We supply vacuum equipment for etch, deposition and analysis chambers that run around the clock.
We need a water-cooled turbomolecular vacuum pump that bolts to the chamber or gate valve and works for months unattended.

1. Volume: 400 a year.
2. Inlet: ISO-F 250 flange, 335 mm outside, with 12 holes of 11 mm on a 310 mm circle. The pump hangs from it, inlet up or with its axis horizontal.
3. Nitrogen speed of at least 750 L/s, with the inlet protected as in item 6.
4. Inlet pressure of 1e-8 mbar or lower, after the inlet flange has been baked at 100 °C.
5. Outlet: KF40. Our dry backing pumps may hold the foreline as high as 3 mbar.
6. Loose pieces 5 mm across or larger must not reach the moving parts. Users clean this protection from the inlet side.
7. No oil or grease anywhere inside. Loss of power at full speed must do no damage.
8. Process gas must be kept off the electrical parts. Nitrogen is available at 20 to 30 sccm through a KF10 connection.
9. Cooling water: 2 L/min at up to 30 °C and 5 bar, with no more than 0.5 bar lost. Hoses of 8 mm outside diameter are pushed on by hand in place, with up to 100 N. No water joint may border on the vacuum.
10. Full speed within 8 minutes of starting, on no more than 700 W. One cable leads to a separate controller.
11. Room: nothing on the pump stands out past the inlet flange's outline. Height is at most 340 mm below the inlet face, and mass at most 40 kg.
12. If the rotor bursts at full speed, the fragments stay inside.
13. Our service shop must be able to strip the gas path for washing with hand tools.

## Design

**What the brief comes down to**

Four items drive the layout: 750 L/s, a foreline at 3 mbar, no lubricant, and 340 mm of height. The load cases are rotation at full speed, the rotor's weight with the axis upright or horizontal, a landing after power loss, a burst, and 100 N on a hose fitting.

**Reaching from 1e-8 to 3 mbar on one rotor**

1. *Blades above, a drag stage below.* At 3 mbar a nitrogen molecule flies only about 0.02 mm between collisions, so blades with millimetre gaps no longer pump. More blade rows would not cure that. Eight bladed rows therefore hand over to a plain drum, 160 mm across, which drags gas down eight helical grooves over a height of 68 mm. The grooves shallow from 2.5 to 1 mm toward the outlet. I estimate that this stage holds 4 mbar against 0.02 mbar under the blades.

2. *The rotor is a bell with its bearings inside.* A spindle below the rotor is simpler to reach, but the rotor is 200 mm tall and the shaft 190 mm long. End to end they exceed 340 mm before any flange is added. Inside the bell, the whole pump is 300 mm high.

3. *One-piece rotor, split stators.* Stacked rotor discs would allow whole stator rings but add joints at full speed. I keep the rotor whole and slide half rings in from the sides. Spacer rings pinch their rims.

**Blades at 339 m/s**

4. *Speed.* At 30,000 rpm the 108 mm tip radius moves at 3,142 × 0.108 = 339 m/s. The top row sweeps π(10.8² − 5.7²) = 264 cm². With an estimated capture of 0.305, that gives 264 × 11.8 × 0.305 = about 950 L/s.

5. *Rotor alloy.* The drum as a free ring sees 2,810 × 251² = 177 MPa. With the blades' pull I estimate 220 MPa. I allow 0.6 of a warm yield of 420 MPa, or 252 MPa, so 7075-T6 holds when new, but months near 120 °C would soften it. 6061-T6, with a yield near 275 MPa, would be allowed only 165 MPa. At 36,000 rpm the stress would be 317 MPa, so 30,000 it stays.

6. *Rows.* Heights fall from 20 through 10 to 6 mm, and blade angles from 42° at the top row's root to 18° at the lower rows' tips: speed first, compression after. Axial and tip gaps are 1 mm.

**Floating without grease, landing without rubbing**

7. *Magnetic bearings on five axes.* Ball bearings would be smaller and need no control, but months at 30,000 rpm call for a lubricant. Two radial magnet sets and a pair of axial magnets carry the rotor. Dry bearings with ceramic balls only catch it.

8. *Strength.* The rotor weighs about 54 N. I estimate a 90 N axial pull at 1.8 A on the landed rotor. With the axis horizontal the upper radial magnet carries 47 N, against an estimated 107 N at a 3 A peak from the landed position.

9. *Gaps.* The shaft lands after 0.1 mm radially, while the radial poles stand 0.3 mm off and the motor 0.4 mm. Axially it lands after 0.2 mm of a 0.4 mm gap. The drag gap is 0.6 mm: speed takes 0.19, heat up to 0.17, landing and play 0.18, which leaves 0.06 mm. The tolerances of drum and bore and the bearings' give in a hard landing must fit into that; they have to be added up before release, and the gap widened if they don't.

10. *Motor.* 0.19 N m × 3,142 rad/s = 600 W. Its two-pole samarium-cobalt ring sees 8,400 × 56.5² = 27 MPa, close to what this brittle material bears, so a titanium sleeve is shrunk over it. On power loss the motor generates and feeds the magnets until the rotor lands slowly.

**Heat out, process gas away, fragments in**

11. *Water.* An 8 × 1.5 mm stainless pipe is cemented into a bed under the aluminium base's rim, outside the vacuum. Running takes about 250 W, which warms 2 L/min by about 2 K. A saddle brazed to both pipe legs leads a push on the fittings into the base.

12. *Purge.* Nitrogen enters the wiring room below the motor, rises through the bearing gaps and leaves between column and rotor.

13. *Casing.* It is stainless steel 304, at least 7.5 mm thick from the top blades down to the lower flange. The inlet flange is welded on, which spares a rubber seal there. The M8 screws stand at 129 mm radius, so their washers reach in to 121.5 and clear the wall at 120.5. At 126 mm the washers would reach 118.5, and the wall above the flange would have to thin to 4.5 mm.

14. *Screen.* Hexagons 4.2 mm across flats stop 5 mm pieces. A sprung wire ring holds the screen, and the user pulls it out from above.

**How each family is made at 400 a year**

- Rotor: turned, then milled on five axes. The blades stay open to a cutter from outside.
- Upper three stator rows: milled from plate from both sides, so the vanes must not overlap in plan.
- Lower four rows: vanes lanced from 0.5 mm 5052 sheet.
- Spacers, sleeves, stubs, iron cups: turned. Spacers step into one another, which centres them.
- Drag stator: turned, with grooves cut as an eight-start thread, so they run out at both ends.
- Base, column and cover: turned, then milled, drilled and tapped.
- Nickel: rotor, column, base, stators and spacers are plated chemically, which coats vanes and grooves evenly. Their drawn sizes hold after plating.
- Magnet and motor cores: laser-cut laminations, bonded.
- Pipe: bent to a loop of 111 mm radius, with both legs turned down at 16 mm, twice its diameter.

**Bought parts**

Ring magnet, position sensors, pressure sensor, touchdown bearings, shims, fluoroelastomer O-rings, hermetic 55-pin connector, vented screws, water elbows, KF10 blank and clamp, feet.

**Building it from the shaft outward**

1. Build up the shaft: packs and collars are shrunk on, and the magnet is glued on and its sleeve shrunk over it. Grind the shaft, balance it with the rotor, and jack the rotor off.
2. Pile cores, sleeves and sensors along a key. Drop the column over them at 140 °C: its 42 mm bore radius grows 0.12 mm, against 0.045 mm of interference.
3. Fit the upper touchdown bearing and pass the shaft in. From below add the upper magnet with the lower bearings, the thrust disc, nut, gap ring and lower magnet.
4. Fit the pipe and the column to the base, wire the connector and close the cover.
5. Screw on the drag stator and draw on the rotor. One of its six screws is offset, so it returns as balanced.
6. Pile stator halves and spacers from the bottom, then lower the casing. An O-ring under its shoulder loads the stack and takes up tolerances.
7. Fit ports, water fittings and screen. Leak test, then run in a guard. The rotor was jacked off after balancing and drawn on again, so the controller's imbalance readout shows whether the screws in its hub need trimming.

**Verdict on each need**

- Volume: the processes suit 400 a year; not costed.
- Inlet flange: met, to the ISO-F 250 sizes: 335 mm outside, 12 holes of 11 mm on a 310 mm circle. Both mounting positions: to be tested; the magnet forces are estimates.
- 750 L/s: to be tested. The screen is 71% open and should take about a tenth of the 950, leaving about 850. That is modest for this flange, because the blades reach only 216 mm across. I accept it for a lighter rotor.
- 1e-8 mbar and the 100 °C bake: to be tested. The rotor must stay below 120 °C, yet it sheds heat only by radiation and through thin gas. Its temperature under gas load and in the bake has to be worked out, and from that the alloy's creep and fatigue life. Months unattended: not shown before that and an endurance run.
- KF40 outlet: met, 55 mm outside with a 41.2 mm recess. 3 mbar foreline: to be tested; estimate 4 mbar.
- 5 mm pieces: met; the holes are 4.2 mm across flats and 4.85 mm across corners. The screen is no finger guard, so the pump runs only when bolted up. To enforce this, the controller blocks the motor until a pressure sensor under the shaft, read through the same cable, shows less than 50 mbar. A missing signal blocks it too. With the inlet open, I estimate that 30 L/s of air would rush past the drum. At 50 mbar that is 600 L/s, and the KF40 port passes at most about 160.
- No oil or grease: met, as the only ball bearings are dry. Power loss: to be tested. The touchdown bearings wear with landings and are renewed at overhaul.
- Purge: KF10 met, 30 mm outside with a 12.2 mm recess; protection at 20 to 30 sccm to be tested. Vane rows, spacers and base are nickel-plated like the rotor, because bare aluminium would not last in corrosive gas.
- Water: loss is about 0.07 bar in the pipe; with elbows, to be tested, like tightness at 5 bar. The hose fittings stand close together, so one is swivelled away from the other before its hose goes on. A 100 N push gives 116 MPa in the pipe at the saddle, against a yield of 205: met for the pipe. Whether the bought fittings take 3.5 N m without turning on it is to be tested. No water joint borders on the vacuum: met, all lie outside the base.
- Run-up: about 5 minutes, to be tested. The shaft takes up to 600 W and the losses come on top, so the 700 W limit is to be tested too. The losses have to be added up first; if they exceed 100 W, the controller must cut the torque near full speed. One cable: met, through the single 55-pin connector.
- Room: met. The height is 300 mm of the 340 allowed, and the water fittings reach at most 161 mm from the axis, whichever way they are swivelled, inside the flange's 167.5. Mass: met, 34.6 kg against 40.
- Burst: to be tested. The rotor stores 0.19 × 300 s × 3,142 / 2 = about 90 kJ. The full 7.5 mm wall also stands beside the lowest blade row and the top of the drum, but the test must still prove that it holds the fragments.
- Stripping: met for casing, rotor, stators, spacers, drag stator and stub; screws jack off casing and rotor. Missed for the base: its exhaust channel then lies open but has to be wiped out in place, because the potted wiring ties the base to the column. A plug must replace the potted joints, and clips the glue that holds leads to the base's wall, so that the leads leave with the column and the base can be washed; its room and safety from glow discharge have to be worked out. The rotor should be rebalanced afterwards, which hand tools can't do. So the controller shows the imbalance from the position sensors, and the shop trims screws in the hub through the inlet; whether that suffices is to be tested.

**Captive base**

The model below still has the potted joints and the glued leads, so the base can't be taken out for washing. That holds up release.

design.py (build123d, millimetres) builds the pieces and their assembly, and ends with product, the parts list, where each made piece names the folder of its shop programs. Its other words: bodies: what moves as one, the first standing still; joins: how the copies of a body hold; joints: a tree, each at 0 in the pose drawn; order: each copy with the way it comes from, and how far; show: about six seconds of the product at work; yearly: how many are made in a year; spec: the ratings, loads, sizes and flows of such a product; harnesses: wires and cables with their ends, holds and runs, cut to length; fills: oil, gas, sand, potting or vacuum in a vessel, not drawn. Part 1 of 2:

FILE: design.py
"""Water-cooled compound turbomolecular pump on five-axis magnetic bearings."""
from math import atan2, cos, degrees, hypot, radians, sin, sqrt, tan

from build123d import *
from build123d.topology import SkipClean

# Names in _z are heights above the floor. Sections are lists of (radius, height).

# Socket screws: pitch, head, key, clearance hole
METRIC = {3: (0.5, 5.5, 2.5, 3.4), 4: (0.7, 7, 3, 4.5), 5: (0.8, 8.5, 4, 5.5), 6: (1, 10, 5, 6.6), 8: (1.25, 13, 6, 9)}
sunk_head_d = 6.7
glue_gap, close_slip, slip, wide_slip, edge = 0.02, 0.025, 0.05, 0.08, 0.8  # play on the radius, the close one gauged to H7/g6; broken edges
shrink, sleeve_shrink, core_shrink = 0.01, 0.025, 0.045  # interference on the radius; the cores stay tight up to 110 C
safety_washers = {5: (2.65, 4.5, 0.6), 6: (3.2, 5, 0.7)}  # radii and thickness

# Inlet, ISO-F 250
inlet_z, inlet_r, inlet_t, recess_r = 300, 167.5, 16, 130.5
inlet_holes, inlet_hole_d, inlet_sink_d = (155, 12, 15), 11, 12.6  # patterns are radius, count, first angle
screen_z, screen_r, screen_t, mesh_r, mesh_pitch, mesh_web = 291.5, 130.3, 0.5, 125, 5, 0.8
ring_r, ring_wire, ring_arc, ring_start = 130.25, 2.5, 352, 213

# Casing
casing_r, rim_r, flange_t = 120.5, 137, 10
casing_screws, washer_t, lock_washer_t = (129, 12, 15), 1.6, 2  # the washers clear the casing's full wall
casing_bore_r, throat_r, shoulder_z = 113, 109, 268
seam_r = 126.5  # the inlet flange is TIG welded 3 deep from inside and stitched outside; the weldment is then turned

# Blading: height, root radius, count, angle at the root and at the tip, thickness at the root and at the tip
rotor_z, tip_r, hub_recess_r, first_blade = 280, 108, 25.5, 5
intake_row = (20, 57, 21, 42, 34, 2.2, 1.2)
middle_row, lower_row = (10, 66, 27, 34, 24, 1.8, 1.2), (6, 80, 35, 24, 18, 1.4, 1)
# Milled vanes: height, root radius, count, degrees of twist and of thickness. Lanced ones: height, root radius, count, rise
intake_vanes, middle_vanes = (10, 57, 20, 12.5, 2), (8, 66, 22, 11.5, 2)
lower_vanes, vane_t, vane_span, vane_chord = (5, 80, 32, 20), 0.5, 25, 13  # lanced from sheet
rotor_rows = [intake_row] + 2 * [middle_row] + 5 * [lower_row]
stator_rows = [intake_vanes] + 2 * [middle_vanes] + 4 * [lower_vanes]
blade_gap, inner_rim, stator_r, split_gap = 1, 3, 111.3, 0.3
spacer_r, step_r, step_h = 112.9, 111.4, 2
top_lip = (109.8, 1.6)  # an O-ring round it, squeezed 20%, loads the stack and shuts the way back behind the spacers
row_z = [rotor_z - sum(r[0] + s[0] + 2 * blade_gap for r, s in zip(rotor_rows[:k], stator_rows)) - row[0]
         for k, row in enumerate(rotor_rows)]
stator_z = [z - blade_gap - row[0] for z, row in zip(row_z, stator_rows)]
vane_r = lower_vanes[1] + 1 + vane_span / 2

# At 30,000 rpm the tips run at 339 m/s: about 950 l/s of nitrogen without the screen, compressed over 1e9 times.
# The drum bears 220 MPa. Speed takes 0.19 of the drag gap, heat up to 0.17, a touchdown and the play of the spigots 0.18.
# At speed the drag stage holds 4 mbar at the foreline against 0.02 mbar under the blades.
# Rotor bell and drag stage
hub_floor_z, hub_seat_z, rotor_thread_depth = 253, 241, 10
boss_r, boss_h, jack_d = 8, 6, 8  # the boss centres inside the shaft, so speed and heat tighten it; a screw through it jacks the rotor off
rotor_screw_r, rotor_screw_angles = 14, (5, 60, 120, 180, 240, 300)  # one is offset, so the rotor only goes back on as it was balanced
hub_trim, disc_trim, trim_d, trim_depth = (22, 6, 30), (25.5, 6, 30), 4, 6.5  # two planes of tapped holes for balance screws
skirt_r, skirt_wall, skirt_z = 80, 6, 80
drag_gap, drag_r, drag_top_z, drag_screws, drag_screw_z, drag_sink_d = 0.6, 89, 148, (99, 6, 0), 139, 11
drag_spigot_z, drag_foot_r = 98, 85
groove_starts, groove_lead, groove_w, groove_depths = 8, 144, 11, (1, 2.5)  # depth at the outlet and at the inlet

# Base
base_z, base_r, rim_z, joint_z, flat_r = 25, 100, 97, 112, 94
lifting_z, lifting_angles = 104.5, (240, 0, 120)  # for three slings
jacking_holes = (126, 3, 97.5)  # M6 screws from below push the casing off its O-ring
bracket_holes = [(a, lifting_z + dz) for a in (230, 250) for dz in (-4.5, 4.5)]
sniff_angle, sniff_w, sniff_depth = 330, 3, 1  # leak-test groove
base_top_z, floor_z, well_r, gallery_r, gallery_z = 130, 92, 52, 62, 62
channel_r, channel_w, channel_z, sump_z, sump_arc = 74, 16, 66, 52, 44  # exhaust passage
trench_r, trench_z = drag_foot_r + 1, skirt_z - 1  # room for the drag stator's foot
casing_seal_z, seal_bore, casing_cord, casing_groove = 120, 220, 3.5, (2.7, 4.4)
cord, gland_w, gland_depth = 2.5, 3.5, 1.9  # face seals, squeezed 24%
cover_r, cover_t, cover_screws, feet, foot_r = 86, 10, (76, 6, 15), (76, 6, 45), 10

# Ports: angle, height, hole, square plate, square of screws, screw
foreline = (270, 54, 36, 54, 40, 5)
purge, socket = (180, 46, 12, 40, 31, 4), (90, 46, 28, 40, 31, 4)
plate_t, port_spigot, port_washer_t = 5, 4, 1
kf40, kf10 = (55, 41.2, 32, 45), (30, 12.2, 8, 32)  # KF40 and KF10: outside, recess, bore, length of the stub
kf_rim, kf_recess, kf_taper, kf_web = 3, 2.5, 15, 3.9
kf10_seal, clamp_screw_y, clamp_ear_x = (15, 5), 24, 7  # the purge port comes blanked off; its gas is metered outside

# Water
pipe_d, pipe_wall, loop_r, pipe_bend, pipe_straight = 8, 1.5, 111, 16, 12
leg_angles, elbow_z, elbow_angle, elbow_rolls = (296, 314), 25, 308, (0, 115)
pipe_end_z, loop_z, elbow_reach, socket_reach = elbow_z + 12, rim_z - pipe_d / 2, 35, 20
leg_r = hypot(loop_r, pipe_bend + pipe_straight)
leg_lead = degrees(atan2(pipe_bend + pipe_straight, loop_r))
loop_start, loop_arc = leg_angles[1] + leg_lead, 360 - (leg_angles[1] - leg_angles[0]) - 2 * leg_lead
pipe_thread_d, pipe_thread_pitch, pipe_thread_l = 13.157, 1.337, 8  # R 1/4
clip_screws, clip_t, clip_w, clip_foot = (124, 4, 82.5), 1, 12, 5
saddle_z, saddle_h, saddle_w, saddle_web_x, saddle_notch_w, saddle_screw_y = 64, 12, 48, 106, 22, 5.5
saddle_angle = sum(leg_angles) / 2
saddle_place = Pos(0, 0, saddle_z) * Rot(0, 0, saddle_angle)

# The motor gives 0.19 Nm at 110 V and runs the rotor up in 5 minutes; its yoke carries 1 T, and 1.35 T beside a duct.
# A radial magnet pulls 77 N at 1.8 A, and 107 N on the landed shaft at a peak of 3 A; with the pump on its side, the upper one carries 47 N.
# The stack ends 1 short of the upper cup.
# Column and what is stacked in it
column_r, column_top_z, column_foot_z, column_flange_r, column_flange_t = 50, 236, 86, 65, 10
column_screws, core_r, sleeve_wall = (59, 6, 0), 42, 1.5
sensor_h, short_sleeve_h, core_h, long_sleeve_h, motor_h, motor_z = 8, 7, 18, 20, 28, 143
long_sleeve_z = (motor_z + motor_h, motor_z - long_sleeve_h)
core_z = (long_sleeve_z[0] + long_sleeve_h, long_sleeve_z[1] - core_h)
short_sleeve_z = (core_z[0] + core_h, core_z[1] - short_sleeve_h)
sensor_z = (short_sleeve_z[0] + short_sleeve_h, short_sleeve_z[1] - sensor_h)
ducts, duct_d, bush_wall = (37, 4, 45), 6, 0.2
bush_l = {"Core": core_h + 1, "Motor": motor_h + 1}
key_w, key_l = 3, 130  # lines up poles, sensors and ducts
yoke_r, pole_w, return_pole_w, pole_gap = 36, 12, 7, 0.3
bobbin_r, bobbin_l, coil_build = 20.6, 13.5, 5  # a wound bobbin passes between the tips of the return poles
bobbin_wall, cheek_taper, cheek_rim, bobbin_draft = 0.8, 0.12, 0.1, 0.5
motor_slots, slot_l, slot_w, slot_mouth, end_turn = (25, 12, 0), 8, 6, 2, (21, 31, 9)
liner_t, liner_cuff, liner_seam = 0.25, 2, 0.2

# Shaft and bearings
seat_r, upper_seat_r, pack_r, pack_h, magnet_r, magnet_h, collar_h = 14, 14.25, 19.5, 34, 18, 30, 18
air_gap, touch_gap, touch_end_gap = 0.4, 0.1, 0.2  # the floating shaft lands on its bearings before any pole rubs
journal_relief = 2  # keeps the upper journal out of the sensor when the shaft drops
magnet_z = motor_z + (motor_h - magnet_h) / 2
collar_z = (magnet_z + magnet_h, magnet_z - collar_h)
pack_z = (collar_z[0] + collar_h, collar_z[1] - pack_h)
upper_bearing, lower_bearing, bearing_h = (20, 26), (8.5, 15), 7  # radii of sizes 6808 and 6903; races and balls as one ring
upper_retainer, lower_retainer, retainer_t = (24.5, 37, (31, 3, 0)), (13, 25, (18.5, 3, 0)), 3
# Both shims are picked to the measured width of the lower pair, which stands face to face: the one so that the retainer
# nips the outer rings by 0.02 and preloads them, the other so that the shaft has 0.4 of end play.
bearing_shim, disc_shim, shim_t = (13, 14.9), (6.1, 8.25), 0.5
lower_bearing_z, abutment_r = column_foot_z - shim_t - 2 * bearing_h, 10.5

# At 1.8 A a magnet pulls 90 N on the landed rotor, which weighs 54 N and floats on 1 A. The gap ring is faced to set the lower air gap.
# Axial bearing
disc_r, disc_t, disc_z, stud_d, stud_pitch, nut_r, nut_h, nut_flats = 33, 6, 62.6, 12, 1, 12, 12, 17
mark_w, mark_depth = 5, 1
cup_r, cup_bore_r, cup_screws, lower_cup_h, cup_floor_t = 51.5, 13, (47, 3, 30), 21, 6
upper_pole_z, lower_pole_z = disc_z + disc_t + air_gap, disc_z - air_gap
lower_cup_z = lower_pole_z - lower_cup_h
coil_groove, axial_bobbin_h, lead_slot_w, lead_slot_angle = (22, 29, 12.5), 12, 6, 315
axial_coil_r, axial_coil_z = coil_groove[1] - 0.4, (upper_pole_z + coil_groove[2] - axial_bobbin_h, lower_pole_z - coil_groove[2])
wire_slot_w, cup_slot_r, ring_slot_r = 8, 38, 41  # open to the rim, so that cups and gap ring draw off past the wires
probe_d, probe_pitch, probe_l, probe_x, sensor_head_h = 5, 0.5, 8.5, (0, -10), 4  # for height and for speed
pressure_x = 10  # a sensor beside the probes: the controller frees the motor only below 50 mbar
thermistor_at, earth_at, lug_t, earth_washer_t = (57, 165), (57, 15), 0.8, 1.6


def polar(r, angle, z=0):
    return (r * cos(radians(angle)), r * sin(radians(angle)), z)


def around(pattern, z, turn=0):
    return [Pos(0, 0, z) * place * Rot(turn, 0, 0) for place in PolarLocations(*pattern)]


def rotor_screws(z):
    return [Pos(polar(rotor_screw_r, angle, z)) for angle in rotor_screw_angles]


def port_plane(port, out=0):
    """The flat of a port on the base, its z pointing outward."""
    return Plane(polar(flat_r + out, port[0], port[1]), x_dir=polar(1, port[0] + 90), z_dir=polar(1, port[0]))


def turned(section):
    with BuildPart() as body:
        with BuildSketch(Plane.XZ):
            with BuildLine():
                Polyline(section, close=True)
            make_face()
        revolve(axis=Axis.Z)
    return body.part


def ring(inner, outer, height, z=0):
    return turned([(inner, z), (outer, z), (outer, z + height), (inner, z + height)])


def tapped(d, depth):
    """The room of a blind tapped hole below z = 0, drilled three pitches past its thread."""
    pitch = METRIC[d][0]
    core, drilled = (d - pitch) / 2, depth + 3 * pitch
    return turned([(0, 0), (d / 2, 0), (d / 2, -depth), (core, -depth), (core, -drilled), (0, -drilled - core * tan(radians(20)))])


def blade(row):
    """One twisted rotor blade on z = 0, along x; its upper edge leads, clockwise from above."""
    height, root, _, root_angle, tip_angle, root_t, tip_t = row
    with BuildPart() as body:
        for x, angle, thick in ((root - 4, root_angle, root_t), (tip_r + 1, tip_angle, tip_t)):
            run, land = height / 2 / tan(radians(angle)), thick / 2 / sin(radians(angle))
            with BuildSketch(Plane.YZ.offset(x)):
                Polygon((run - land, 0), (run + land, 0), (land - run, height), (-run - land, height), align=None)
        loft(ruled=True)
        add(ring(root - 1, tip_r, height + 2, -1), rotation=(0, 0, 180), mode=Mode.INTERSECT)
    return body.part


# ---- Casing and inlet

flange_z, under_inlet_z, ring_z = joint_z + flange_t, inlet_z - inlet_t, screen_z + screen_t + ring_wire / 2
casing_outside = [(rim_r - edge, joint_z), (rim_r, joint_z + edge), (rim_r, flange_z - edge), (rim_r - edge, flange_z),
                  (casing_r, flange_z),
                  (casing_r, under_inlet_z - 10), (casing_r + 8, under_inlet_z),  # cone under the inlet flange
                  (seam_r - slip, under_inlet_z), (seam_r - slip, screen_z)]
casing_inside = [(casing_bore_r + 1, joint_z), (casing_bore_r, joint_z + 3), (casing_bore_r, shoulder_z), (throat_r, shoulder_z),
                 (throat_r, rotor_z), (mesh_r, screen_z)]
inlet_outside = [(inlet_r - edge, under_inlet_z), (inlet_r, under_inlet_z + edge), (inlet_r, inlet_z - edge), (inlet_r - edge, inlet_z)]
inlet_inside = [(seam_r, under_inlet_z), (seam_r, screen_z), (recess_r, screen_z), (recess_r, inlet_z)]
ring_groove = [(recess_r - 1, ring_z - ring_wire / 2), (ring_r + ring_wire / 2, ring_z - ring_wire / 2),
               (ring_r + ring_wire / 2, ring_z + ring_wire / 2), (recess_r - 1, ring_z + ring_wire / 2)]


def make_casing():
    with BuildPart() as casing:
        add(turned(casing_outside + casing_inside[::-1]))
        with Locations((0, 0, joint_z)), PolarLocations(*casing_screws):
            Hole(METRIC[8][3] / 2, flange_t)
    return casing.part


def make_inlet_flange():
    with BuildPart() as flange:
        add(turned(inlet_outside + inlet_inside[::-1]))
        add(turned(ring_groove), mode=Mode.SUBTRACT)
        with Locations((0, 0, inlet_z)), PolarLocations(*inlet_holes):
            CounterSinkHole(inlet_hole_d / 2, inlet_sink_d / 2, inlet_t, 90)
    return flange.part


def mesh_rows():
    """The middles of the screen's hexagons, row by row."""
    span = range(-int(mesh_r / mesh_pitch * 1.2), int(mesh_r / mesh_pitch * 1.2) + 1)
    grid = [[((i + j % 2 / 2) * mesh_pitch, j * mesh_pitch * sqrt(3) / 2) for i in span] for j in span]
    rows = [[p for p in row if hypot(*p) < mesh_r - mesh_pitch / 2] for row in grid]
    return [row for row in rows if row]


def make_screen():
    """A twelfth of the mesh, mirrored and patterned."""
    with BuildPart() as sector:
        with BuildSketch():
            Circle(screen_r)
            Polygon((0, 0), (2 * screen_r, 0), polar(2 * screen_r, 30)[:2], align=None, mode=Mode.INTERSECT)
            with Locations([(x, y) for row in mesh_rows() for x, y in row if -1 < y < x * tan(radians(30)) + 1]):
                RegularPolygon((mesh_pitch - mesh_web) / 2, 6, major_radius=False, rotation=30, mode=Mode.SUBTRACT)
        extrude(amount=screen_t)
    first, *others = [place * side for place in PolarLocations(0, 6) for side in (sector.solid(), sector.solid().mirror(Plane.XZ))]
    with SkipClean():
        return first.fuse(*others, glue=True)


def make_screen_ring():
    with BuildPart() as wire:
        with BuildSketch(Plane.XZ), Locations((ring_r, 0)):
            Circle(ring_wire / 2)
        revolve(axis=Axis.Z, revolution_arc=ring_arc)
    return wire.part


# ---- Pumping stages

boss_z = hub_seat_z - boss_h
bell_inside = [(skirt_r - skirt_wall, skirt_z), (skirt_r - skirt_wall, row_z[-1] - 10), (skirt_r - 14, row_z[-1]),
               (skirt_r - 14, row_z[5]), (column_r + 2, row_z[3]), (column_r + 2, hub_seat_z - 12), (column_r - 10, hub_seat_z),
               (boss_r + shrink, hub_seat_z), (boss_r + shrink, boss_z), (jack_d / 2, boss_z), (jack_d / 2, hub_floor_z)]
hub_recess = [(jack_d / 2, hub_floor_z), (hub_recess_r, hub_floor_z), (hub_recess_r, rotor_z - edge), (hub_recess_r + edge, rotor_z)]
rotor_grooves = [(row[1] - inner_rim - blade_gap, z - blade_gap, z + row[0] + blade_gap) for row, z in zip(stator_rows, stator_z)]


def make_rotor():
    drum = [(intake_row[1], rotor_z)]
    for (r, low, high), above, below in zip(rotor_grooves, rotor_rows, rotor_rows[1:]):
        drum += [(above[1], high), (r, high), (r, low), (below[1], low)]
    with BuildPart() as rotor:
        add(turned(bell_inside + hub_recess[1:] + drum + [(skirt_r, skirt_z)]))
        with Locations(rotor_screws(hub_floor_z)):
            Hole(METRIC[6][3] / 2)
        with Locations(around(hub_trim, hub_floor_z)):
            add(tapped(trim_d, trim_depth), mode=Mode.SUBTRACT)
        add([one for row, z in zip(rotor_rows, row_z) for one in around((0, row[2], first_blade), z) * blade(row)])
    return rotor.part


def make_milled_stator(row):
    """Half a ring of helicoid vanes, which lean against the rotor's blades."""
    height, root, count, twist, land = row
    trail = -(twist + land) / 2
    with BuildSketch() as foot:
        Polygon([polar(r, a)[:2] for r, a in ((root - 1, trail), (tip_r + 1, trail), (tip_r + 1, trail + land), (root - 1, trail + land))],
                align=None)
    vane = Solid.extrude_linear_with_rotation(foot.face(), (0, 0, 0), (0, 0, height), twist)
    with BuildPart() as half:
        add(ring(root - inner_rim, root, height))
        add(ring(tip_r, stator_r, height))
        split(bisect_by=Plane.ZX.offset(split_gap / 2))
        with PolarLocations(0, count // 2, 180 / count, 180):
            add(vane)
    return half.part


def make_intake_stator():
    return make_milled_stator(intake_vanes)


def make_middle_stator():
    return make_milled_stator(middle_vanes)


def make_lower_stator():
    _, root, count, rise = lower_vanes
    mitre = vane_t / 2 * tan(radians(rise / 2))
    along, across = Vector(polar(vane_chord, rise)), Vector(polar(vane_t / 2, rise + 90))
    tip = Vector(-vane_chord / 2, vane_t / 2) + along
    with BuildPart() as vane:
        with BuildSketch(Plane.YZ):
            Polygon((-vane_chord / 2 - 1, 0), (-vane_chord / 2 + mitre, 0), tip - across, tip + across,
                    (-vane_chord / 2 - mitre, vane_t), (-vane_chord / 2 - 1, vane_t), align=None)
        extrude(amount=vane_span / 2, both=True)
    with BuildPart() as half:
        add(ring(root - inner_rim, stator_r, vane_t))
        split(bisect_by=Plane.ZX.offset(split_gap / 2))
        with PolarLocations(vane_r, count // 2, 180 / count, 180):
            Box(vane_span, vane_chord, 4 * vane_t, mode=Mode.SUBTRACT)
            add(vane.part)
    return half.part


def spacer_section(height, rim_t, lip_r=step_r - wide_slip, lip_h=step_h):
    """Outside and inside of a spacer that bears on a stator's rim at z = 0; its skirt steps onto the ring below."""
    low, ledge = 0.5 - rim_t - step_h, height - step_h
    return ([(spacer_r, low), (spacer_r, ledge), (lip_r, ledge), (lip_r, ledge + lip_h)],
            [(step_r, low), (step_r, 0), (throat_r, 0), (throat_r, ledge + lip_h)])


rim_top_z = [z + t for z, t in zip(stator_z, [row[0] for row in stator_rows[:3]] + 4 * [vane_t])]
intake_spacer = spacer_section(shoulder_z - rim_top_z[0], intake_vanes[0], *top_lip)
middle_spacer = spacer_section(stator_z[0] - rim_top_z[1], middle_vanes[0])
lower_spacer = spacer_section(stator_z[2] - rim_top_z[3], vane_t)


def make_intake_spacer():
    return turned(intake_spacer[0] + intake_spacer[1][::-1])


def make_middle_spacer():
    return turned(middle_spacer[0] + middle_spacer[1][::-1])


def make_lower_spacer():
    return turned(lower_spacer[0] + lower_spacer[1][::-1])


drag_bore_r, stack_z = skirt_r + drag_gap, stator_z[-1]
drag_outside = [(drag_foot_r, skirt_z), (drag_foot_r, drag_spigot_z), (drag_r - edge, drag_spigot_z),
                (drag_r - close_slip, drag_spigot_z + edge), (drag_r - close_slip, base_top_z), (spacer_r, base_top_z),
                (spacer_r, stack_z - step_h), (step_r - wide_slip, stack_z - step_h), (step_r - wide_slip, stack_z)]
groove_floor = [(drag_bore_r + depth, z) for depth, z in zip(groove_depths, (skirt_z, drag_top_z))]
drag_inside = [(drag_bore_r, skirt_z), (drag_bore_r, drag_top_z), (throat_r, drag_top_z), (throat_r, stack_z)]


def make_drag_stator():
    start_z = skirt_z - groove_w
    with BuildPart() as groove:  # right-handed: the clockwise skirt drags the gas down it
        with BuildLine():
            Helix(groove_lead, drag_top_z + groove_w - start_z, drag_bore_r, center=(0, 0, start_z))
        with BuildSketch(Plane.XZ), Locations((drag_bore_r, start_z)):
            Rectangle(3 * max(groove_depths), groove_w)
        sweep(is_frenet=True)
        add(turned([(0, skirt_z), *groove_floor, (0, drag_top_z)]), rotation=(0, 0, -30), mode=Mode.INTERSECT)
    with BuildPart() as stator:
        add(turned(drag_outside + drag_inside[::-1]))
        with PolarLocations(0, groove_starts):
            add(groove.part, mode=Mode.SUBTRACT)
        with Locations((0, 0, drag_top_z)), PolarLocations(*drag_screws):
            CounterBoreHole(METRIC[6][3] / 2, drag_sink_d / 2, drag_top_z - drag_screw_z, drag_top_z - base_top_z)
    return stator.part


# ---- Base, cover and ports

base_spigot_r, belt_r, belt_z = casing_bore_r - wide_slip, loop_r - pipe_d / 2, rim_z - pipe_d - 2
base_below = [(base_r - edge, base_z), (base_r, base_z + edge), (base_r, belt_z), (belt_r, belt_z), (belt_r, rim_z),
              (rim_r - edge, rim_z), (rim_r, rim_z + edge)]
base_above = [(rim_r, joint_z - edge), (rim_r - edge, joint_z), (base_spigot_r, joint_z), (base_spigot_r, base_top_z - 2),
              (base_spigot_r - edge, base_top_z)]
base_well = [(drag_r + edge, base_top_z), (drag_r, base_top_z - edge), (drag_r, floor_z), (well_r + edge, floor_z),
             (well_r, floor_z - edge), (well_r, gallery_z)]
base_gallery = [(gallery_r, gallery_z), (gallery_r, base_z + gland_depth), (gallery_r + gland_w, base_z + gland_depth),
                (gallery_r + gland_w, base_z)]
port_depths = {foreline: flat_r - channel_r + 6, purge: flat_r - gallery_r + 4, socket: flat_r - gallery_r + 4}
thread_depth = {3: 6, 4: 8.5, 5: 11.5, 6: 12, 8: 12}
port_thread_depth = 9.5
saddle_seats = [saddle_place * Pos(saddle_web_x, y, saddle_h / 2) * Rot(0, 90, 0) for y in (-saddle_screw_y, saddle_screw_y)]
saddle_holes = [seat * Pos(0, 0, base_r - saddle_web_x) for seat in saddle_seats]


def make_base():
    with BuildPart() as base:
        add(turned(base_below + base_above + base_well + base_gallery))
        corner = base.edges().filter_by(GeomType.CIRCLE).filter_by_position(Axis.Z, rim_z - 0.1, rim_z + 0.1).sort_by(SortBy.RADIUS)[0]
        fillet(corner, pipe_d / 2)  # the cooling pipe's bed
        depth, width = casing_groove
        add(ring(casing_bore_r - depth, casing_bore_r, width, casing_seal_z - width / 2), mode=Mode.SUBTRACT)
        add(ring(channel_r - channel_w / 2, channel_r + channel_w / 2, floor_z - channel_z, channel_z), mode=Mode.SUBTRACT)
        add(ring(channel_r, trench_r, floor_z - trench_z, trench_z), mode=Mode.SUBTRACT)
        with BuildSketch(Plane.XZ.rotated((0, 0, foreline[0] - sump_arc / 2))), Locations((channel_r, sump_z)):
            Rectangle(channel_w, channel_z - sump_z, align=(Align.CENTER, Align.MIN))
        revolve(axis=Axis.Z, revolution_arc=sump_arc, mode=Mode.SUBTRACT)
        with Locations([polar(channel_r, foreline[0] + way * sump_arc / 2, channel_z) for way in (-1, 1)]):
            Hole(channel_w / 2, channel_z - sump_z)
        with BuildSketch(Plane.XY.offset(joint_z)), PolarLocations(rim_r, 1, sniff_angle):
            SlotOverall(2 * (rim_r - casing_bore_r - 1), sniff_w)
        extrude(amount=-sniff_depth, mode=Mode.SUBTRACT)
        for port, depth in port_depths.items():
            _, z, hole, plate, square, screw = port
            with BuildSketch(port_plane(port)), Locations((0, plate / 2 + 1)):
                Rectangle(base_r, z + plate / 2, align=(Align.CENTER, Align.MAX))
            extrude(amount=base_r - flat_r + 1, mode=Mode.SUBTRACT)
            with Locations(port_plane(port)):
                CounterBoreHole(hole / 2, hole / 2 + gland_w, gland_depth, depth)
                with GridLocations(square, square, 2, 2):
                    add(tapped(screw, port_thread_depth), mode=Mode.SUBTRACT)
        for z, turn, pattern, d in ((base_top_z, 0, drag_screws, 6), (floor_z, 0, column_screws, 5),
                                    (base_z, 180, cover_screws, 5), (rim_z, 180, clip_screws, 4)):
            with Locations((0, 0, z)), PolarLocations(*pattern):
                add(tapped(d, thread_depth[d]), rotation=(turn, 0, 0), mode=Mode.SUBTRACT)
        with Locations(polar(*thermistor_at, gallery_z), polar(*earth_at, gallery_z)):
            add(tapped(5, port_thread_depth), rotation=(180, 0, 0), mode=Mode.SUBTRACT)
        with Locations(saddle_holes):
            add(tapped(5, thread_depth[5]), mode=Mode.SUBTRACT)
        for d, pattern in ((8, casing_screws), (6, jacking_holes)):
            with Locations((0, 0, joint_z)), PolarLocations(*pattern):
                Hole(d / 2, joint_z - rim_z)
        for d, places in ((8, [(a, lifting_z) for a in lifting_angles]), (3, bracket_holes)):
            with Locations([Plane(polar(rim_r, a, z), z_dir=polar(1, a)) for a, z in places]):
                add(tapped(d, thread_depth[d]), mode=Mode.SUBTRACT)
    return base.part


cover_outside = [(cover_r - edge, -cover_t), (cover_r, edge - cover_t), (cover_r, 0), (gallery_r - 0.1, 0),
                 (gallery_r - 0.1, 2.5), (gallery_r - 0.6, 3)]


def make_cover():
    with BuildPart() as cover:
        add(turned([(0, -cover_t)] + cover_outside + [(0, cover_outside[-1][1])]))
        with PolarLocations(*cover_screws):
            Hole(METRIC[5][3] / 2)
        with PolarLocations(*feet):
            Hole(3)
    return cover.part


def stub_section(port, kf):
    """Outside and inside of a clamp-flange stub, before its plate is squared; z = 0 lies on the base."""
    tube, corner, (flange, recess, bore, length) = port[2] / 2, round(port[3] * 0.68), kf
    back = length - kf_rim - (flange / 2 - tube) * tan(radians(kf_taper))
    return ([(tube - 0.1, -port_spigot), (tube - 0.1, 0), (corner, 0), (corner, plate_t), (tube, plate_t), (tube, back),
             (flange / 2, length - kf_rim), (flange / 2, length)],
            [(bore / 2, -port_spigot), (bore / 2, length - kf_recess), (recess / 2, length - kf_recess), (recess / 2, length)])


def make_stub(port, kf):
    outside, inside = stub_section(port, kf)
    plate, square, screw = port[3:]
    with BuildPart() as stub:
        add(turned(outside + inside[::-1]))
        with BuildSketch():
            Circle(plate)
            Rectangle(plate, plate, mode=Mode.SUBTRACT)
            with GridLocations(square, square, 2, 2):
                Circle(METRIC[screw][3] / 2)
        extrude(amount=plate_t, mode=Mode.SUBTRACT)
    return stub.part


def make_foreline_stub():
    return make_stub(foreline, kf40)


def make_purge_stub():
    return make_stub(purge, kf10)


def make_cooling_pipe():
    with BuildPart() as pipe:
        with BuildLine() as path:
            CenterArc((0, 0, 0), loop_r, loop_start, loop_arc)
            for end, leg in ((loop_start, leg_angles[1]), (loop_start + loop_arc, leg_angles[0])):
                FilletPolyline(polar(loop_r, end), polar(leg_r, leg), polar(leg_r, leg, pipe_end_z - loop_z), radius=pipe_bend)
        with BuildSketch(Plane(path.wire() @ 0, z_dir=path.wire() % 0)):
            Circle(pipe_d / 2)
            Circle(pipe_d / 2 - pipe_wall, mode=Mode.SUBTRACT)
        sweep(path=path.wire())
    return pipe.part


leg_x, leg_y, _ = polar(leg_r, (leg_angles[1] - leg_angles[0]) / 2)


def make_pipe_saddle():
    """Brazed to both legs, it leads a push on the water fittings into the base."""
    with BuildPart() as saddle:
        with BuildSketch():
            Rectangle(leg_x, saddle_w, align=(Align.MIN, Align.CENTER))
            Circle(base_r, mode=Mode.SUBTRACT)
            with Locations((leg_x, 0)):
                Rectangle(2 * (leg_x - saddle_web_x), saddle_notch_w, mode=Mode.SUBTRACT)
                with GridLocations(0, 2 * leg_y, 1, 2):
                    Circle(pipe_d / 2 + slip, mode=Mode.SUBTRACT)
        extrude(amount=saddle_h)
        with Locations(Plane.YZ.offset(saddle_web_x)), Locations((0, saddle_h / 2)), GridLocations(2 * saddle_screw_y, 0, 2, 1):
            Hole(METRIC[5][3] / 2)
    return saddle.part


clip_web_x = loop_r + pipe_d / 2 + 0.5 + clip_t / 2 - clip_screws[0]
clip_toe_x = loop_r - 3 - clip_screws[0]


def make_pipe_clip():
    with BuildPart() as clip:
        with BuildLine(Plane.XZ):
            FilletPolyline((clip_foot, -clip_t / 2), (clip_web_x, -clip_t / 2), (clip_web_x, -pipe_d - clip_t / 2),
                           (clip_toe_x, -pipe_d - clip_t / 2), radius=1.5 * clip_t)
        with BuildSketch(Plane.YZ.offset(clip_foot)), Locations((0, -clip_t / 2)):
            Rectangle(clip_w, clip_t)
        sweep()
        Hole(METRIC[4][3] / 2)
    return clip.part


# ---- Column, radial bearings and motor

column_flange_z, column_bore_z = floor_z + column_flange_t, sensor_z[0] + sensor_h
column_outside = [(well_r - edge, column_foot_z), (well_r - close_slip, column_foot_z + edge), (well_r - close_slip, floor_z),
                  (column_flange_r, floor_z), (column_flange_r, column_flange_z), (column_r, column_flange_z),
                  (column_r, column_top_z - 12), (column_r - 12, column_top_z)]
column_inside = [(core_r + 0.5, column_foot_z), (core_r, column_foot_z + 1), (core_r, column_bore_z), (upper_retainer[0], column_bore_z),
                 (upper_retainer[0], column_top_z - bearing_h), (upper_bearing[1], column_top_z - bearing_h), (upper_bearing[1], column_top_z)]
keyway_w, keyway_z = key_w + 2 * slip, sensor_z[1] + key_l + 2


def keyway(height):
    with BuildPart() as way, Locations((core_r, 0, height / 2)):
        Box(keyway_w, keyway_w, height)
    return way.part


def make_stator_key():
    with BuildPart() as key:
        Box(key_w, key_w, key_l, align=(Align.CENTER, Align.CENTER, Align.MIN))
    return key.part


def make_column():
    with BuildPart() as column:
        add(turned(column_outside + column_inside[::-1]))
        add(keyway(keyway_z), mode=Mode.SUBTRACT)
        with Locations((0, 0, column_flange_z)), PolarLocations(*column_screws):
            Hole(METRIC[5][3] / 2)
        with Locations((0, 0, column_top_z)), PolarLocations(*upper_retainer[2]):
            add(tapped(3, thread_depth[3]), mode=Mode.SUBTRACT)
        with Locations((0, 0, column_foot_z)), PolarLocations(*cup_screws):
            add(tapped(5, thread_depth[5]), rotation=(180, 0, 0), mode=Mode.SUBTRACT)
    return column.part


sleeve_radii = (core_r - sleeve_wall, core_r - slip)


def make_sleeve(height):
    with BuildPart() as sleeve:
        add(ring(*sleeve_radii, height))
        add(keyway(height), mode=Mode.SUBTRACT)
    return sleeve.part


def make_short_sleeve():
    return make_sleeve(short_sleeve_h)


def make_long_sleeve():
    return make_sleeve(long_sleeve_h)


def make_bearing_core(stock=0):
    """Four E-shaped magnets: a wound pole on each axis, and shared return poles between them."""
    with BuildPart() as core:
        with BuildSketch():
            Circle(column_r)
            Circle(yoke_r, mode=Mode.SUBTRACT)
            with PolarLocations(*ducts):
                Circle(duct_d / 2 + core_r - yoke_r)  # the yoke keeps its width past each duct
            Circle(core_r + core_shrink + stock, mode=Mode.INTERSECT)
            for width, first in ((pole_w, 0), (return_pole_w, 45)):
                with PolarLocations(yoke_r / 2 + 1, 4, first):
                    Rectangle(yoke_r, width)
            Circle(pack_r + pole_gap - stock, mode=Mode.SUBTRACT)
            with PolarLocations(*ducts):
                Circle(duct_d / 2, mode=Mode.SUBTRACT)
        extrude(amount=core_h)
        add(keyway(core_h), mode=Mode.SUBTRACT)
    return core.part


def round_pole(out):
    return core_h + 2 * out, pole_w + 2 * out, out


def pole_window(length):
    with BuildPart() as window:
        with BuildSketch():
            Rectangle(core_h + 2 * slip, pole_w + 2 * slip)
        extrude(amount=length, taper=-bobbin_draft)
    return window.part


def make_bearing_bobbin():
    cheek = round_pole(coil_build + cheek_rim)
    with BuildPart() as bobbin:
        with BuildSketch(Plane.YZ):
            with Locations((0, 0), (0, bobbin_l - bobbin_wall)):
                Polygon((0, 0), (cheek[1] / 2 + 1, cheek_taper), (cheek[1] / 2 + 1, bobbin_wall - cheek_taper), (0, bobbin_wall), align=None)
            mirror(about=Plane.YZ)
        extrude(amount=core_h, both=True)
        for outline, mode in ((cheek, Mode.INTERSECT), (round_pole(bobbin_wall), Mode.ADD)):
            with BuildSketch():
                RectangleRounded(*outline)
            extrude(amount=bobbin_l, mode=mode)
        add(pole_window(bobbin_l), mode=Mode.SUBTRACT)
    return bobbin.part


def make_bearing_coil():
    with BuildPart() as coil:
        with BuildSketch(Plane.XY.offset(bobbin_wall)):
            RectangleRounded(*round_pole(coil_build))
            RectangleRounded(*round_pole(bobbin_wall), mode=Mode.SUBTRACT)
        extrude(amount=bobbin_l - 2 * bobbin_wall)
    return coil.part


def make_motor_core(stock=0):
    with BuildPart() as core:
        with BuildSketch():
            Circle(core_r + core_shrink + stock)
            Circle(pack_r + air_gap - stock, mode=Mode.SUBTRACT)
            with PolarLocations(*motor_slots):
                SlotOverall(slot_l, slot_w, mode=Mode.SUBTRACT)
                Rectangle(slot_l, slot_mouth, align=(Align.MAX, Align.CENTER), mode=Mode.SUBTRACT)
            with PolarLocations(*ducts):
                Circle(duct_d / 2, mode=Mode.SUBTRACT)
        extrude(amount=motor_h)
        add(keyway(motor_h), mode=Mode.SUBTRACT)
    return core.part


liner_z, liner_h = motor_z - liner_cuff, motor_h + 2 * liner_cuff


def make_slot_liner():
    """It stands out of the core at both ends, and closes behind the wires at the slot's mouth."""
    with BuildPart() as liner:
        with BuildSketch():
            SlotOverall(slot_l, slot_w)
            SlotOverall(slot_l - 2 * liner_t, slot_w - 2 * liner_t, mode=Mode.SUBTRACT)
            Rectangle(slot_l, liner_seam, align=(Align.MAX, Align.CENTER), mode=Mode.SUBTRACT)
        extrude(amount=liner_h)
    return liner.part


def make_motor_winding():
    with BuildPart() as winding:
        with BuildSketch(), PolarLocations(*motor_slots):
            SlotOverall(slot_l - 2 * liner_t, slot_w - 2 * liner_t)
        extrude(amount=liner_h)
        with Locations((0, 0, -end_turn[2]), (0, 0, liner_h)):
            add(ring(*end_turn))
    return winding.part


def make_retainer(inner, outer, screws):
    with BuildPart() as retainer:
        add(ring(inner, outer, retainer_t))
        with Locations((0, 0, retainer_t)), PolarLocations(*screws):
            CounterSinkHole(METRIC[3][3] / 2, sunk_head_d / 2, counter_sink_angle=90)
    return retainer.part


def make_upper_retainer():
    return make_retainer(*upper_retainer)


def make_lower_retainer():
    return make_retainer(*lower_retainer)


# ---- Shaft

upper_journal_r, lower_journal_r = upper_bearing[0] - touch_gap, lower_bearing[0] - touch_gap
shaft_end_z, disc_hub_z, landing_z = disc_z - nut_h, lower_bearing_z - touch_end_gap, lower_bearing_z + 2 * bearing_h + touch_end_gap
stud_z, head_z = disc_hub_z + shim_t, pack_z[0] + pack_h
shaft_tail = [(stud_d / 2 - edge, shaft_end_z), (stud_d / 2, shaft_end_z + edge), (stud_d / 2, stud_z),
              (lower_journal_r, stud_z), (lower_journal_r, landing_z), (abutment_r, landing_z), (abutment_r, pack_z[1])]
shaft_seats = [(seat_r - 0.25, pack_z[1]), (seat_r, pack_z[1] + 1), (seat_r, collar_z[0]), (upper_seat_r, collar_z[0] + 1), (upper_seat_r, head_z)]
shaft_head = [(pack_r - 0.5, head_z), (pack_r - 0.5, head_z + journal_relief), (upper_journal_r, head_z + journal_relief),
              (upper_journal_r, hub_seat_z)]
shaft_socket = [(boss_r + 0.3, hub_seat_z), (boss_r, hub_seat_z - 0.5), (boss_r, boss_z - 1)]


def make_shaft():
    with BuildPart() as shaft:
        add(turned([(0, shaft_end_z)] + shaft_tail + shaft_seats + shaft_head + shaft_socket + [(0, shaft_socket[-1][1])]))
        with Locations(rotor_screws(hub_seat_z)):
            add(tapped(6, rotor_thread_depth), mode=Mode.SUBTRACT)
    return shaft.part


def make_lamination_pack(stock=0, seat=seat_r):
    return ring(seat - shrink - stock, pack_r + stock, pack_h)


def make_upper_lamination_pack(stock=0):
    return make_lamination_pack(stock, upper_seat_r)


def make_shaft_collar(seat=seat_r):
    return ring(seat - shrink, pack_r, collar_h)


def make_upper_shaft_collar():
    return make_shaft_collar(upper_seat_r)


def make_magnet_sleeve():
    return ring(magnet_r - sleeve_shrink, pack_r, magnet_h)


# ---- Axial bearing

disc_outside = [(disc_r, 0), (disc_r, disc_t), (abutment_r, disc_t), (abutment_r, disc_hub_z - disc_z)]
disc_inside = [(stud_d / 2 + 0.01, 0), (stud_d / 2 + 0.01, disc_hub_z - disc_z)]


def make_thrust_disc():
    with BuildPart() as disc:
        add(turned(disc_outside + disc_inside[::-1]))
        with PolarLocations(*disc_trim):
            Hole(trim_d / 2)
    return disc.part


def make_target_nut():
    """Its flats take the spanner and give the speed probe two pulses a turn; a notch marks one of them."""
    with BuildPart() as nut:
        with BuildSketch():
            Circle(nut_r)
            Rectangle(3 * nut_r, nut_flats, mode=Mode.INTERSECT)
            Circle(stud_d / 2, mode=Mode.SUBTRACT)
        extrude(amount=nut_h)
        Box(nut_r + 1, mark_w, mark_depth, align=(Align.MIN, Align.CENTER, Align.MIN), mode=Mode.SUBTRACT)
    return nut.part


# The cups have their pole faces on z = 0.
upper_cup_h = column_foot_z - upper_pole_z
upper_cup = ([(cup_r, 0), (cup_r, upper_cup_h), (core_r - close_slip, upper_cup_h), (core_r - close_slip, upper_cup_h + retainer_t)],
             [(cup_bore_r, 0), (cup_bore_r, lower_bearing_z - upper_pole_z), (lower_bearing[1], lower_bearing_z - upper_pole_z),
              (lower_bearing[1], upper_cup_h), (lower_retainer[1] + 1, upper_cup_h), (lower_retainer[1] + 1, upper_cup_h + retainer_t)])
lower_cup = ([(0, -lower_cup_h), (cup_r, -lower_cup_h), (cup_r, 0)],
             [(0, cup_floor_t - lower_cup_h), (cup_bore_r, cup_floor_t - lower_cup_h), (cup_bore_r, 0)])


def cup_holes(slot_r):
    """Screw holes and wire slots, through both cups and the gap ring."""
    with BuildPart() as holes:
        with BuildSketch():
            with PolarLocations(*cup_screws):
                Circle(METRIC[5][3] / 2)
            with PolarLocations(cup_r, *ducts[1:]):
                SlotCenterToCenter(2 * (cup_r - slot_r), wire_slot_w)
        extrude(amount=lower_cup_h + 1, both=True)
    return holes.part


def make_cup(outside, inside):
    with BuildPart() as cup:
        add(turned(outside + inside[::-1]))
        with BuildSketch():
            Circle(coil_groove[1])
            with PolarLocations(ducts[0] / 2, 1, lead_slot_angle):
                Rectangle(ducts[0], lead_slot_w)
            Circle(coil_groove[0], mode=Mode.SUBTRACT)
        extrude(amount=coil_groove[2], both=True, mode=Mode.SUBTRACT)
        add(cup_holes(cup_slot_r), mode=Mode.SUBTRACT)
    return cup.part


def make_upper_cup():
    with BuildPart() as cup:
        add(make_cup(*upper_cup))
        with Locations((0, 0, upper_cup_h)), PolarLocations(*lower_retainer[2]):
            add(tapped(3, thread_depth[3]), mode=Mode.SUBTRACT)
    return cup.part


def make_lower_cup():
    with BuildPart() as cup:
        add(make_cup(*lower_cup))
        with Locations([(x, 0) for x in (*probe_x, pressure_x)]):
            Hole(probe_d / 2)
    return cup.part


gap_ring = (disc_r + 1, cup_r, upper_pole_z - lower_pole_z)


def make_gap_ring():
    with BuildPart() as spacer:
        add(ring(*gap_ring))
        add(cup_holes(ring_slot_r), mode=Mode.SUBTRACT)
    return spacer.part


axial_bobbin = (coil_groove[0] + slip, axial_coil_r + cheek_rim, axial_bobbin_h)


def make_axial_coil(over=0):
    return ring(coil_groove[0] + bobbin_wall, axial_coil_r + over, axial_bobbin_h - 2 * bobbin_wall, bobbin_wall)


def make_axial_bobbin():
    with BuildPart() as bobbin:
        add(ring(*axial_bobbin))
        add(make_axial_coil(over=1), mode=Mode.SUBTRACT)
    return bobbin.part


# ---- Bought parts

def make_screw(d, length, vented=False):
    _, head, key, _ = METRIC[d]
    with BuildPart() as screw:
        add(turned([(0, -length), (0.4 * d, -length), (d / 2, 0.1 * d - length), (d / 2, 0), (head / 2, 0), (head / 2, 0.9 * d),
                    (0.45 * head, d), (0, d)]))
        with BuildSketch(Plane.XY.offset(d)):
            RegularPolygon(key / 2, 6, major_radius=False)
        extrude(amount=-0.55 * d, mode=Mode.SUBTRACT)
        if vented:
            Hole(0.1 * d)
    return screw.part


def make_retainer_screw():
    with BuildPart() as screw:
        add(turned([(0, -8), (1.5, -8), (1.5, 1.5 - sunk_head_d / 2), (sunk_head_d / 2, 0), (0, 0)]))
        with BuildSketch():
            RegularPolygon(1, 6, major_radius=False)
        extrude(amount=-1.5, mode=Mode.SUBTRACT)
        Hole(0.3)
    return screw.part


def make_balance_screw():
    with BuildPart() as screw:
        add(turned([(0.4, -5), (1.5, -5), (trim_d / 2, -4.5), (trim_d / 2, 0), (0.4, 0)]))
        with BuildSketch():
            RegularPolygon(1, 6, major_radius=False)
        extrude(amount=-2, mode=Mode.SUBTRACT)
    return screw.part


def make_lock_washer(inner=4.1, outer=7, thick=lock_washer_t):
    with BuildPart() as washer:
        add(ring(inner, outer, thick))
        Box(outer + 1, 0.8, 3 * thick, align=(Align.MIN, Align.CENTER, Align.CENTER), mode=Mode.SUBTRACT)
    return washer.part


def make_o_ring(bore, section):
    with BuildPart() as seal:
        Torus((bore + section) / 2, section / 2)
    return seal.part


def make_bush(kind):
    return ring(duct_d / 2 - bush_wall, duct_d / 2 - glue_gap, bush_l[kind])


sensor_cable_out, sensor_hole_d = 1.6, 4


def make_sensor_ring():
    """In the signal duct's place its own cable leaves beside a smaller hole."""
    with BuildPart() as sensor:
        add(ring(pack_r + 0.5, core_r - glue_gap, sensor_h))
        add(keyway(sensor_h), mode=Mode.SUBTRACT)
        with PolarLocations(ducts[0], 3, ducts[2] + 180, 270):
            Hole(duct_d / 2)
        with PolarLocations(ducts[0] - sensor_cable_out, 1, ducts[2] + 90):
            Hole(sensor_hole_d / 2)
    return sensor.part


def make_gap_probe(length=probe_l):
    with BuildPart() as sensor:
        with BuildSketch():
            RegularPolygon(probe_d / 2 + 1, 6, major_radius=False)
        extrude(amount=-sensor_head_h)
        Cylinder(probe_d / 2, length, align=(Align.CENTER, Align.CENTER, Align.MIN))
    return sensor.part


lug_l, lug_barrel, bead = 14, 3, (6, 4, 2)


def make_thermistor():
    with BuildPart() as lug:
        add(ring(2.65, 4.5, lug_t))
        for start, height in ((4, lug_t), (6, lug_barrel)):
            with Locations((start, 0)):
                Box(lug_l - start, lug_barrel, height, align=(Align.MIN, Align.CENTER, Align.MIN))
    return lug.part


def make_winding_thermistor():
    with BuildPart() as sensor:
        Box(*bead)
    return sensor.part


def make_purge_blank():
    flange, recess = kf10[0] / 2, kf10[1] / 2
    back = kf_rim + (flange - recess) * tan(radians(kf_taper))
    return turned([(0, kf_recess), (recess, kf_recess), (recess, 0), (flange, 0), (flange, kf_rim), (recess, back), (0, back)])


def make_centring_ring():
    """KF10, about its middle plane."""
    half = [(5, kf_web / 2 + 2), (6, kf_web / 2 + 2), (6, kf_web / 2), (kf10_seal[0] / 2, kf_web / 2)]
    return turned(half + [(r, -z) for r, z in half[::-1]])


def make_purge_clamp():
    """One half of a bolted KF10 clamp: one ear is drilled, the other tapped."""
    flank = [(r, kf_web / 2 + kf_rim + (kf10[0] / 2 - r) * tan(radians(kf_taper))) for r in (17.3, 11)]
    side = flank + [(11, 8), (20, 8)]
    with BuildPart() as half:
        with BuildSketch():
            Rectangle(2 * clamp_ear_x, 2 * clamp_screw_y + 9)
            Circle(19, mode=Mode.SUBTRACT)
        extrude(amount=5, both=True)
        add(turned(side + [(r, -z) for r, z in side[::-1]]))
        split(bisect_by=Plane.YZ.offset(0.5))
        for y, d in ((clamp_screw_y, METRIC[4][3]), (-clamp_screw_y, 4)):
            with Locations(Plane.YZ.offset(clamp_ear_x)), Locations((y, 0)):
                Hole(d / 2)
    return half.part


pin_pitch, potting_h = 3.3, 7
socket_pins = [(j * pin_pitch * sqrt(3) / 2, (i + j / 2) * pin_pitch) for j in range(-4, 5) for i in range(-4, 5) if i * i + i * j + j * j < 16]


def make_connector():
    hole, plate, square, screw = socket[2:]
    with BuildPart() as connector:
        with BuildSketch():
            RectangleRounded(plate, plate, 4)
            with GridLocations(square, square, 2, 2):
                Circle(METRIC[screw][3] / 2, mode=Mode.SUBTRACT)
        extrude(amount=plate_t)
        add(ring(hole / 2 - 1, hole / 2 - 0.1, potting_h, -potting_h))
        add(ring(hole / 2 - 1, hole / 2 + 2, 18, plate_t))
        with BuildSketch(Plane.XY.offset(plate_t)), Locations(socket_pins):
            Circle(0.5)
        extrude(amount=10)
    return connector.part


def make_compression_elbow():
    """The tube comes down z into the nut; the Rc 1/4 socket points along x."""
    with BuildPart() as elbow:
        Box(16, 15, 16)
        fillet(elbow.edges(), 3)
        add(ring(0, 6, 18))
        with BuildSketch(Plane.XY.offset(16)):
            RegularPolygon(7, 6, major_radius=False)
        extrude(amount=9)
        add(turned([(0, 25), (6.8, 25), (6.8, 27), (5.5, 29), (0, 29)]))
        add(turned([(0, 4), (6.5, 4), (7, 9), (9, 11), (9, socket_reach - 1), (8, socket_reach), (0, socket_reach)]), rotation=(0, 90, 0))
        add(ring(0, pipe_d / 2, 20, pipe_end_z - elbow_z), mode=Mode.SUBTRACT)
        add(ring(0, pipe_d / 2 - pipe_wall, 20), mode=Mode.SUBTRACT)
        add(ring(0, 3.5, 20, -4), rotation=(0, 90, 0), mode=Mode.SUBTRACT)
        add(ring(0, pipe_thread_d / 2, 10, socket_reach - 10), rotation=(0, 90, 0), mode=Mode.SUBTRACT)
    return elbow.part


hose_thread_x = socket_reach - elbow_reach - pipe_thread_l


def make_hose_elbow():
    """The R 1/4 thread points along -x, the collet for a hose of 8 along y."""
    with BuildPart() as elbow:
        Box(12, 12, 12)
        fillet(elbow.edges(), 3.5)
        add(turned([(0, hose_thread_x), (pipe_thread_d / 2, hose_thread_x), (pipe_thread_d / 2, -12), (5, -12), (5, 0), (0, 0)]), rotation=(0, 90, 0))
        with BuildSketch(Plane.YZ.offset(-13)):
            RegularPolygon(7, 6, major_radius=False)
        extrude(amount=5)
        add(turned([(0, 3), (5.2, 3), (5.2, 8), (7.2, 10), (7.2, 20), (5, 21), (5, 22.5), (6, 22.5), (6, 24), (0, 24)]), rotation=(-90, 0, 0))
        add(ring(0, 3.2, 3.5 - hose_thread_x, hose_thread_x), rotation=(0, 90, 0), mode=Mode.SUBTRACT)
        add(turned([(0, 0), (3, 0), (3, 10), (4, 10), (4, 25), (0, 25)]), rotation=(-90, 0, 0), mode=Mode.SUBTRACT)
    return elbow.part


def make_foot():
    height = base_z - cover_t
    return turned([(0, -height), (foot_r - 1, -height), (foot_r, 0), (3, 0), (3, cover_t - 1), (0, cover_t - 1)])


def corners(port, washer=0):
    return [port_plane(port, plate_t + washer).location * place for place in GridLocations(port[4], port[4], 2, 2)]


def heights(levels):
    return [Pos(0, 0, z) for z in levels]


def halves(stages):
    """Each stage's split lies a quarter turn from its neighbour's."""
    return [Pos(0, 0, stator_z[k]) * Rot(0, 0, 90 * k + side) for k in stages for side in (0, 180)]


earth_seat = Pos(polar(*earth_at, gallery_z - lug_t)) * Rot(180, 0, 0)
thermistor_seat = Pos(polar(*thermistor_at, gallery_z)) * Rot(0, 0, thermistor_at[1] - 97) * Rot(180, 0, 0)
bead_seat = Rot(0, 0, ducts[2] + 90) * Pos(motor_slots[0], 0, liner_z - end_turn[2] - bead[2] / 2)
poles = [place * Rot(0, 90, 0) for z in core_z for place in around((bobbin_r, 4), z + core_h / 2)]
purge_joint = port_plane(purge, kf10[3] + kf_web / 2).location
clamp_halves = [purge_joint * Rot(0, 0, side) for side in (0, 180)]
elbows = [Pos(polar(leg_r, a, elbow_z)) * Rot(0, 0, elbow_angle) for a in leg_angles]
hose_elbows = [place * Pos(elbow_reach, 0, 0) * Rot(roll, 0, 0) for place, roll in zip(elbows, elbow_rolls)]
water_mouths = [(place * Pos(0, 20, 0)).position for place in hose_elbows]

if __name__ == "__main__":
    assembly = Compound(children=[
        Location() * make_base(),  # Base-1
        Location() * make_casing(),  # Casing-1
        Location() * make_inlet_flange(),  # Inlet flange-1
        Pos(0, 0, screen_z) * Rot(0, 0, 90) * make_screen(),  # Screen-1
        Pos(0, 0, ring_z) * Rot(0, 0, ring_start) * make_screen_ring(),  # Screen ring-1
        Location() * make_rotor(),  # Rotor-1
        *halves([0]) * make_intake_stator(),  # Intake stator
        *halves([1, 2]) * make_middle_stator(),  # Middle stator
        *halves([3, 4, 5, 6]) * make_lower_stator(),  # Lower stator
        Pos(0, 0, rim_top_z[0]) * make_intake_spacer(),  # Intake spacer-1
        *heights(rim_top_z[1:3]) * make_middle_spacer(),  # Middle spacer
        *heights(rim_top_z[3:]) * make_lower_spacer(),  # Lower spacer
        Location() * make_drag_stator(),  # Drag stator-1
        Pos(0, 0, base_z) * make_cover(),  # Cover-1
        port_plane(foreline).location * make_foreline_stub(),  # Foreline stub-1
        port_plane(purge).location * make_purge_stub(),  # Purge stub-1
        Pos(0, 0, loop_z) * make_cooling_pipe(),  # Cooling pipe-1
        saddle_place * make_pipe_saddle(),  # Pipe saddle-1
        *around(clip_screws, rim_z) * make_pipe_clip(),  # Pipe clip
        Location() * make_column(),  # Column-1
        *heights(short_sleeve_z) * make_short_sleeve(),  # Short sleeve
        *heights(long_sleeve_z) * make_long_sleeve(),  # Long sleeve
        *heights(core_z) * make_bearing_core(),  # Bearing core
        *poles * make_bearing_bobbin(),  # Bearing bobbin
        *poles * make_bearing_coil(),  # Bearing coil
        Pos(0, 0, motor_z) * make_motor_core(),  # Motor core-1
        *around(motor_slots, liner_z) * make_slot_liner(),  # Slot liner
        Pos(0, 0, liner_z) * make_motor_winding(),  # Motor winding-1
        Pos(core_r, 0, sensor_z[1]) * make_stator_key(),  # Stator key-1
        Pos(0, 0, column_top_z) * make_upper_retainer(),  # Upper retainer-1
        Pos(0, 0, column_foot_z) * make_lower_retainer(),  # Lower retainer-1
        Location() * make_shaft(),  # Shaft-1
        Pos(0, 0, pack_z[0]) * make_upper_lamination_pack(),  # Upper lamination pack-1
        Pos(0, 0, collar_z[0]) * make_upper_shaft_collar(),  # Upper shaft collar-1
        Pos(0, 0, pack_z[1]) * make_lamination_pack(),  # Lamination pack-1
        Pos(0, 0, collar_z[1]) * make_shaft_collar(),  # Shaft collar-1
        Pos(0, 0, magnet_z) * make_magnet_sleeve(),  # Magnet sleeve-1
        Pos(0, 0, disc_z) * make_thrust_disc(),  # Thrust disc-1

        Pos(0, 0, shaft_end_z) * make_target_nut(),  # Target nut-1
        Pos(0, 0, upper_pole_z) * make_upper_cup(),  # Upper cup-1
        Pos(0, 0, lower_pole_z) * make_lower_cup(),  # Lower cup-1
        Pos(0, 0, lower_pole_z) * make_gap_ring(),  # Gap ring-1
        *heights(axial_coil_z) * make_axial_bobbin(),  # Axial bobbin
        *heights(axial_coil_z) * make_axial_coil(),  # Axial coil
        Pos(0, 0, magnet_z) * ring(seat_r + glue_gap, magnet_r, magnet_h),  # Motor magnet-1
        *heights(sensor_z) * make_sensor_ring(),  # Radial sensor
        *[place for z in core_z for place in around(ducts, z - 0.5)] * make_bush("Core"),  # Core bush
        *around(ducts, motor_z - 0.5) * make_bush("Motor"),  # Motor bush
        *[Pos(x, 0, lower_cup_z) for x in probe_x] * make_gap_probe(),  # Gap probe
        Pos(pressure_x, 0, lower_cup_z) * make_gap_probe(cup_floor_t),  # Pressure sensor-1
        thermistor_seat * make_thermistor(),  # Thermistor-1
        bead_seat * make_winding_thermistor(),  # Winding thermistor-1
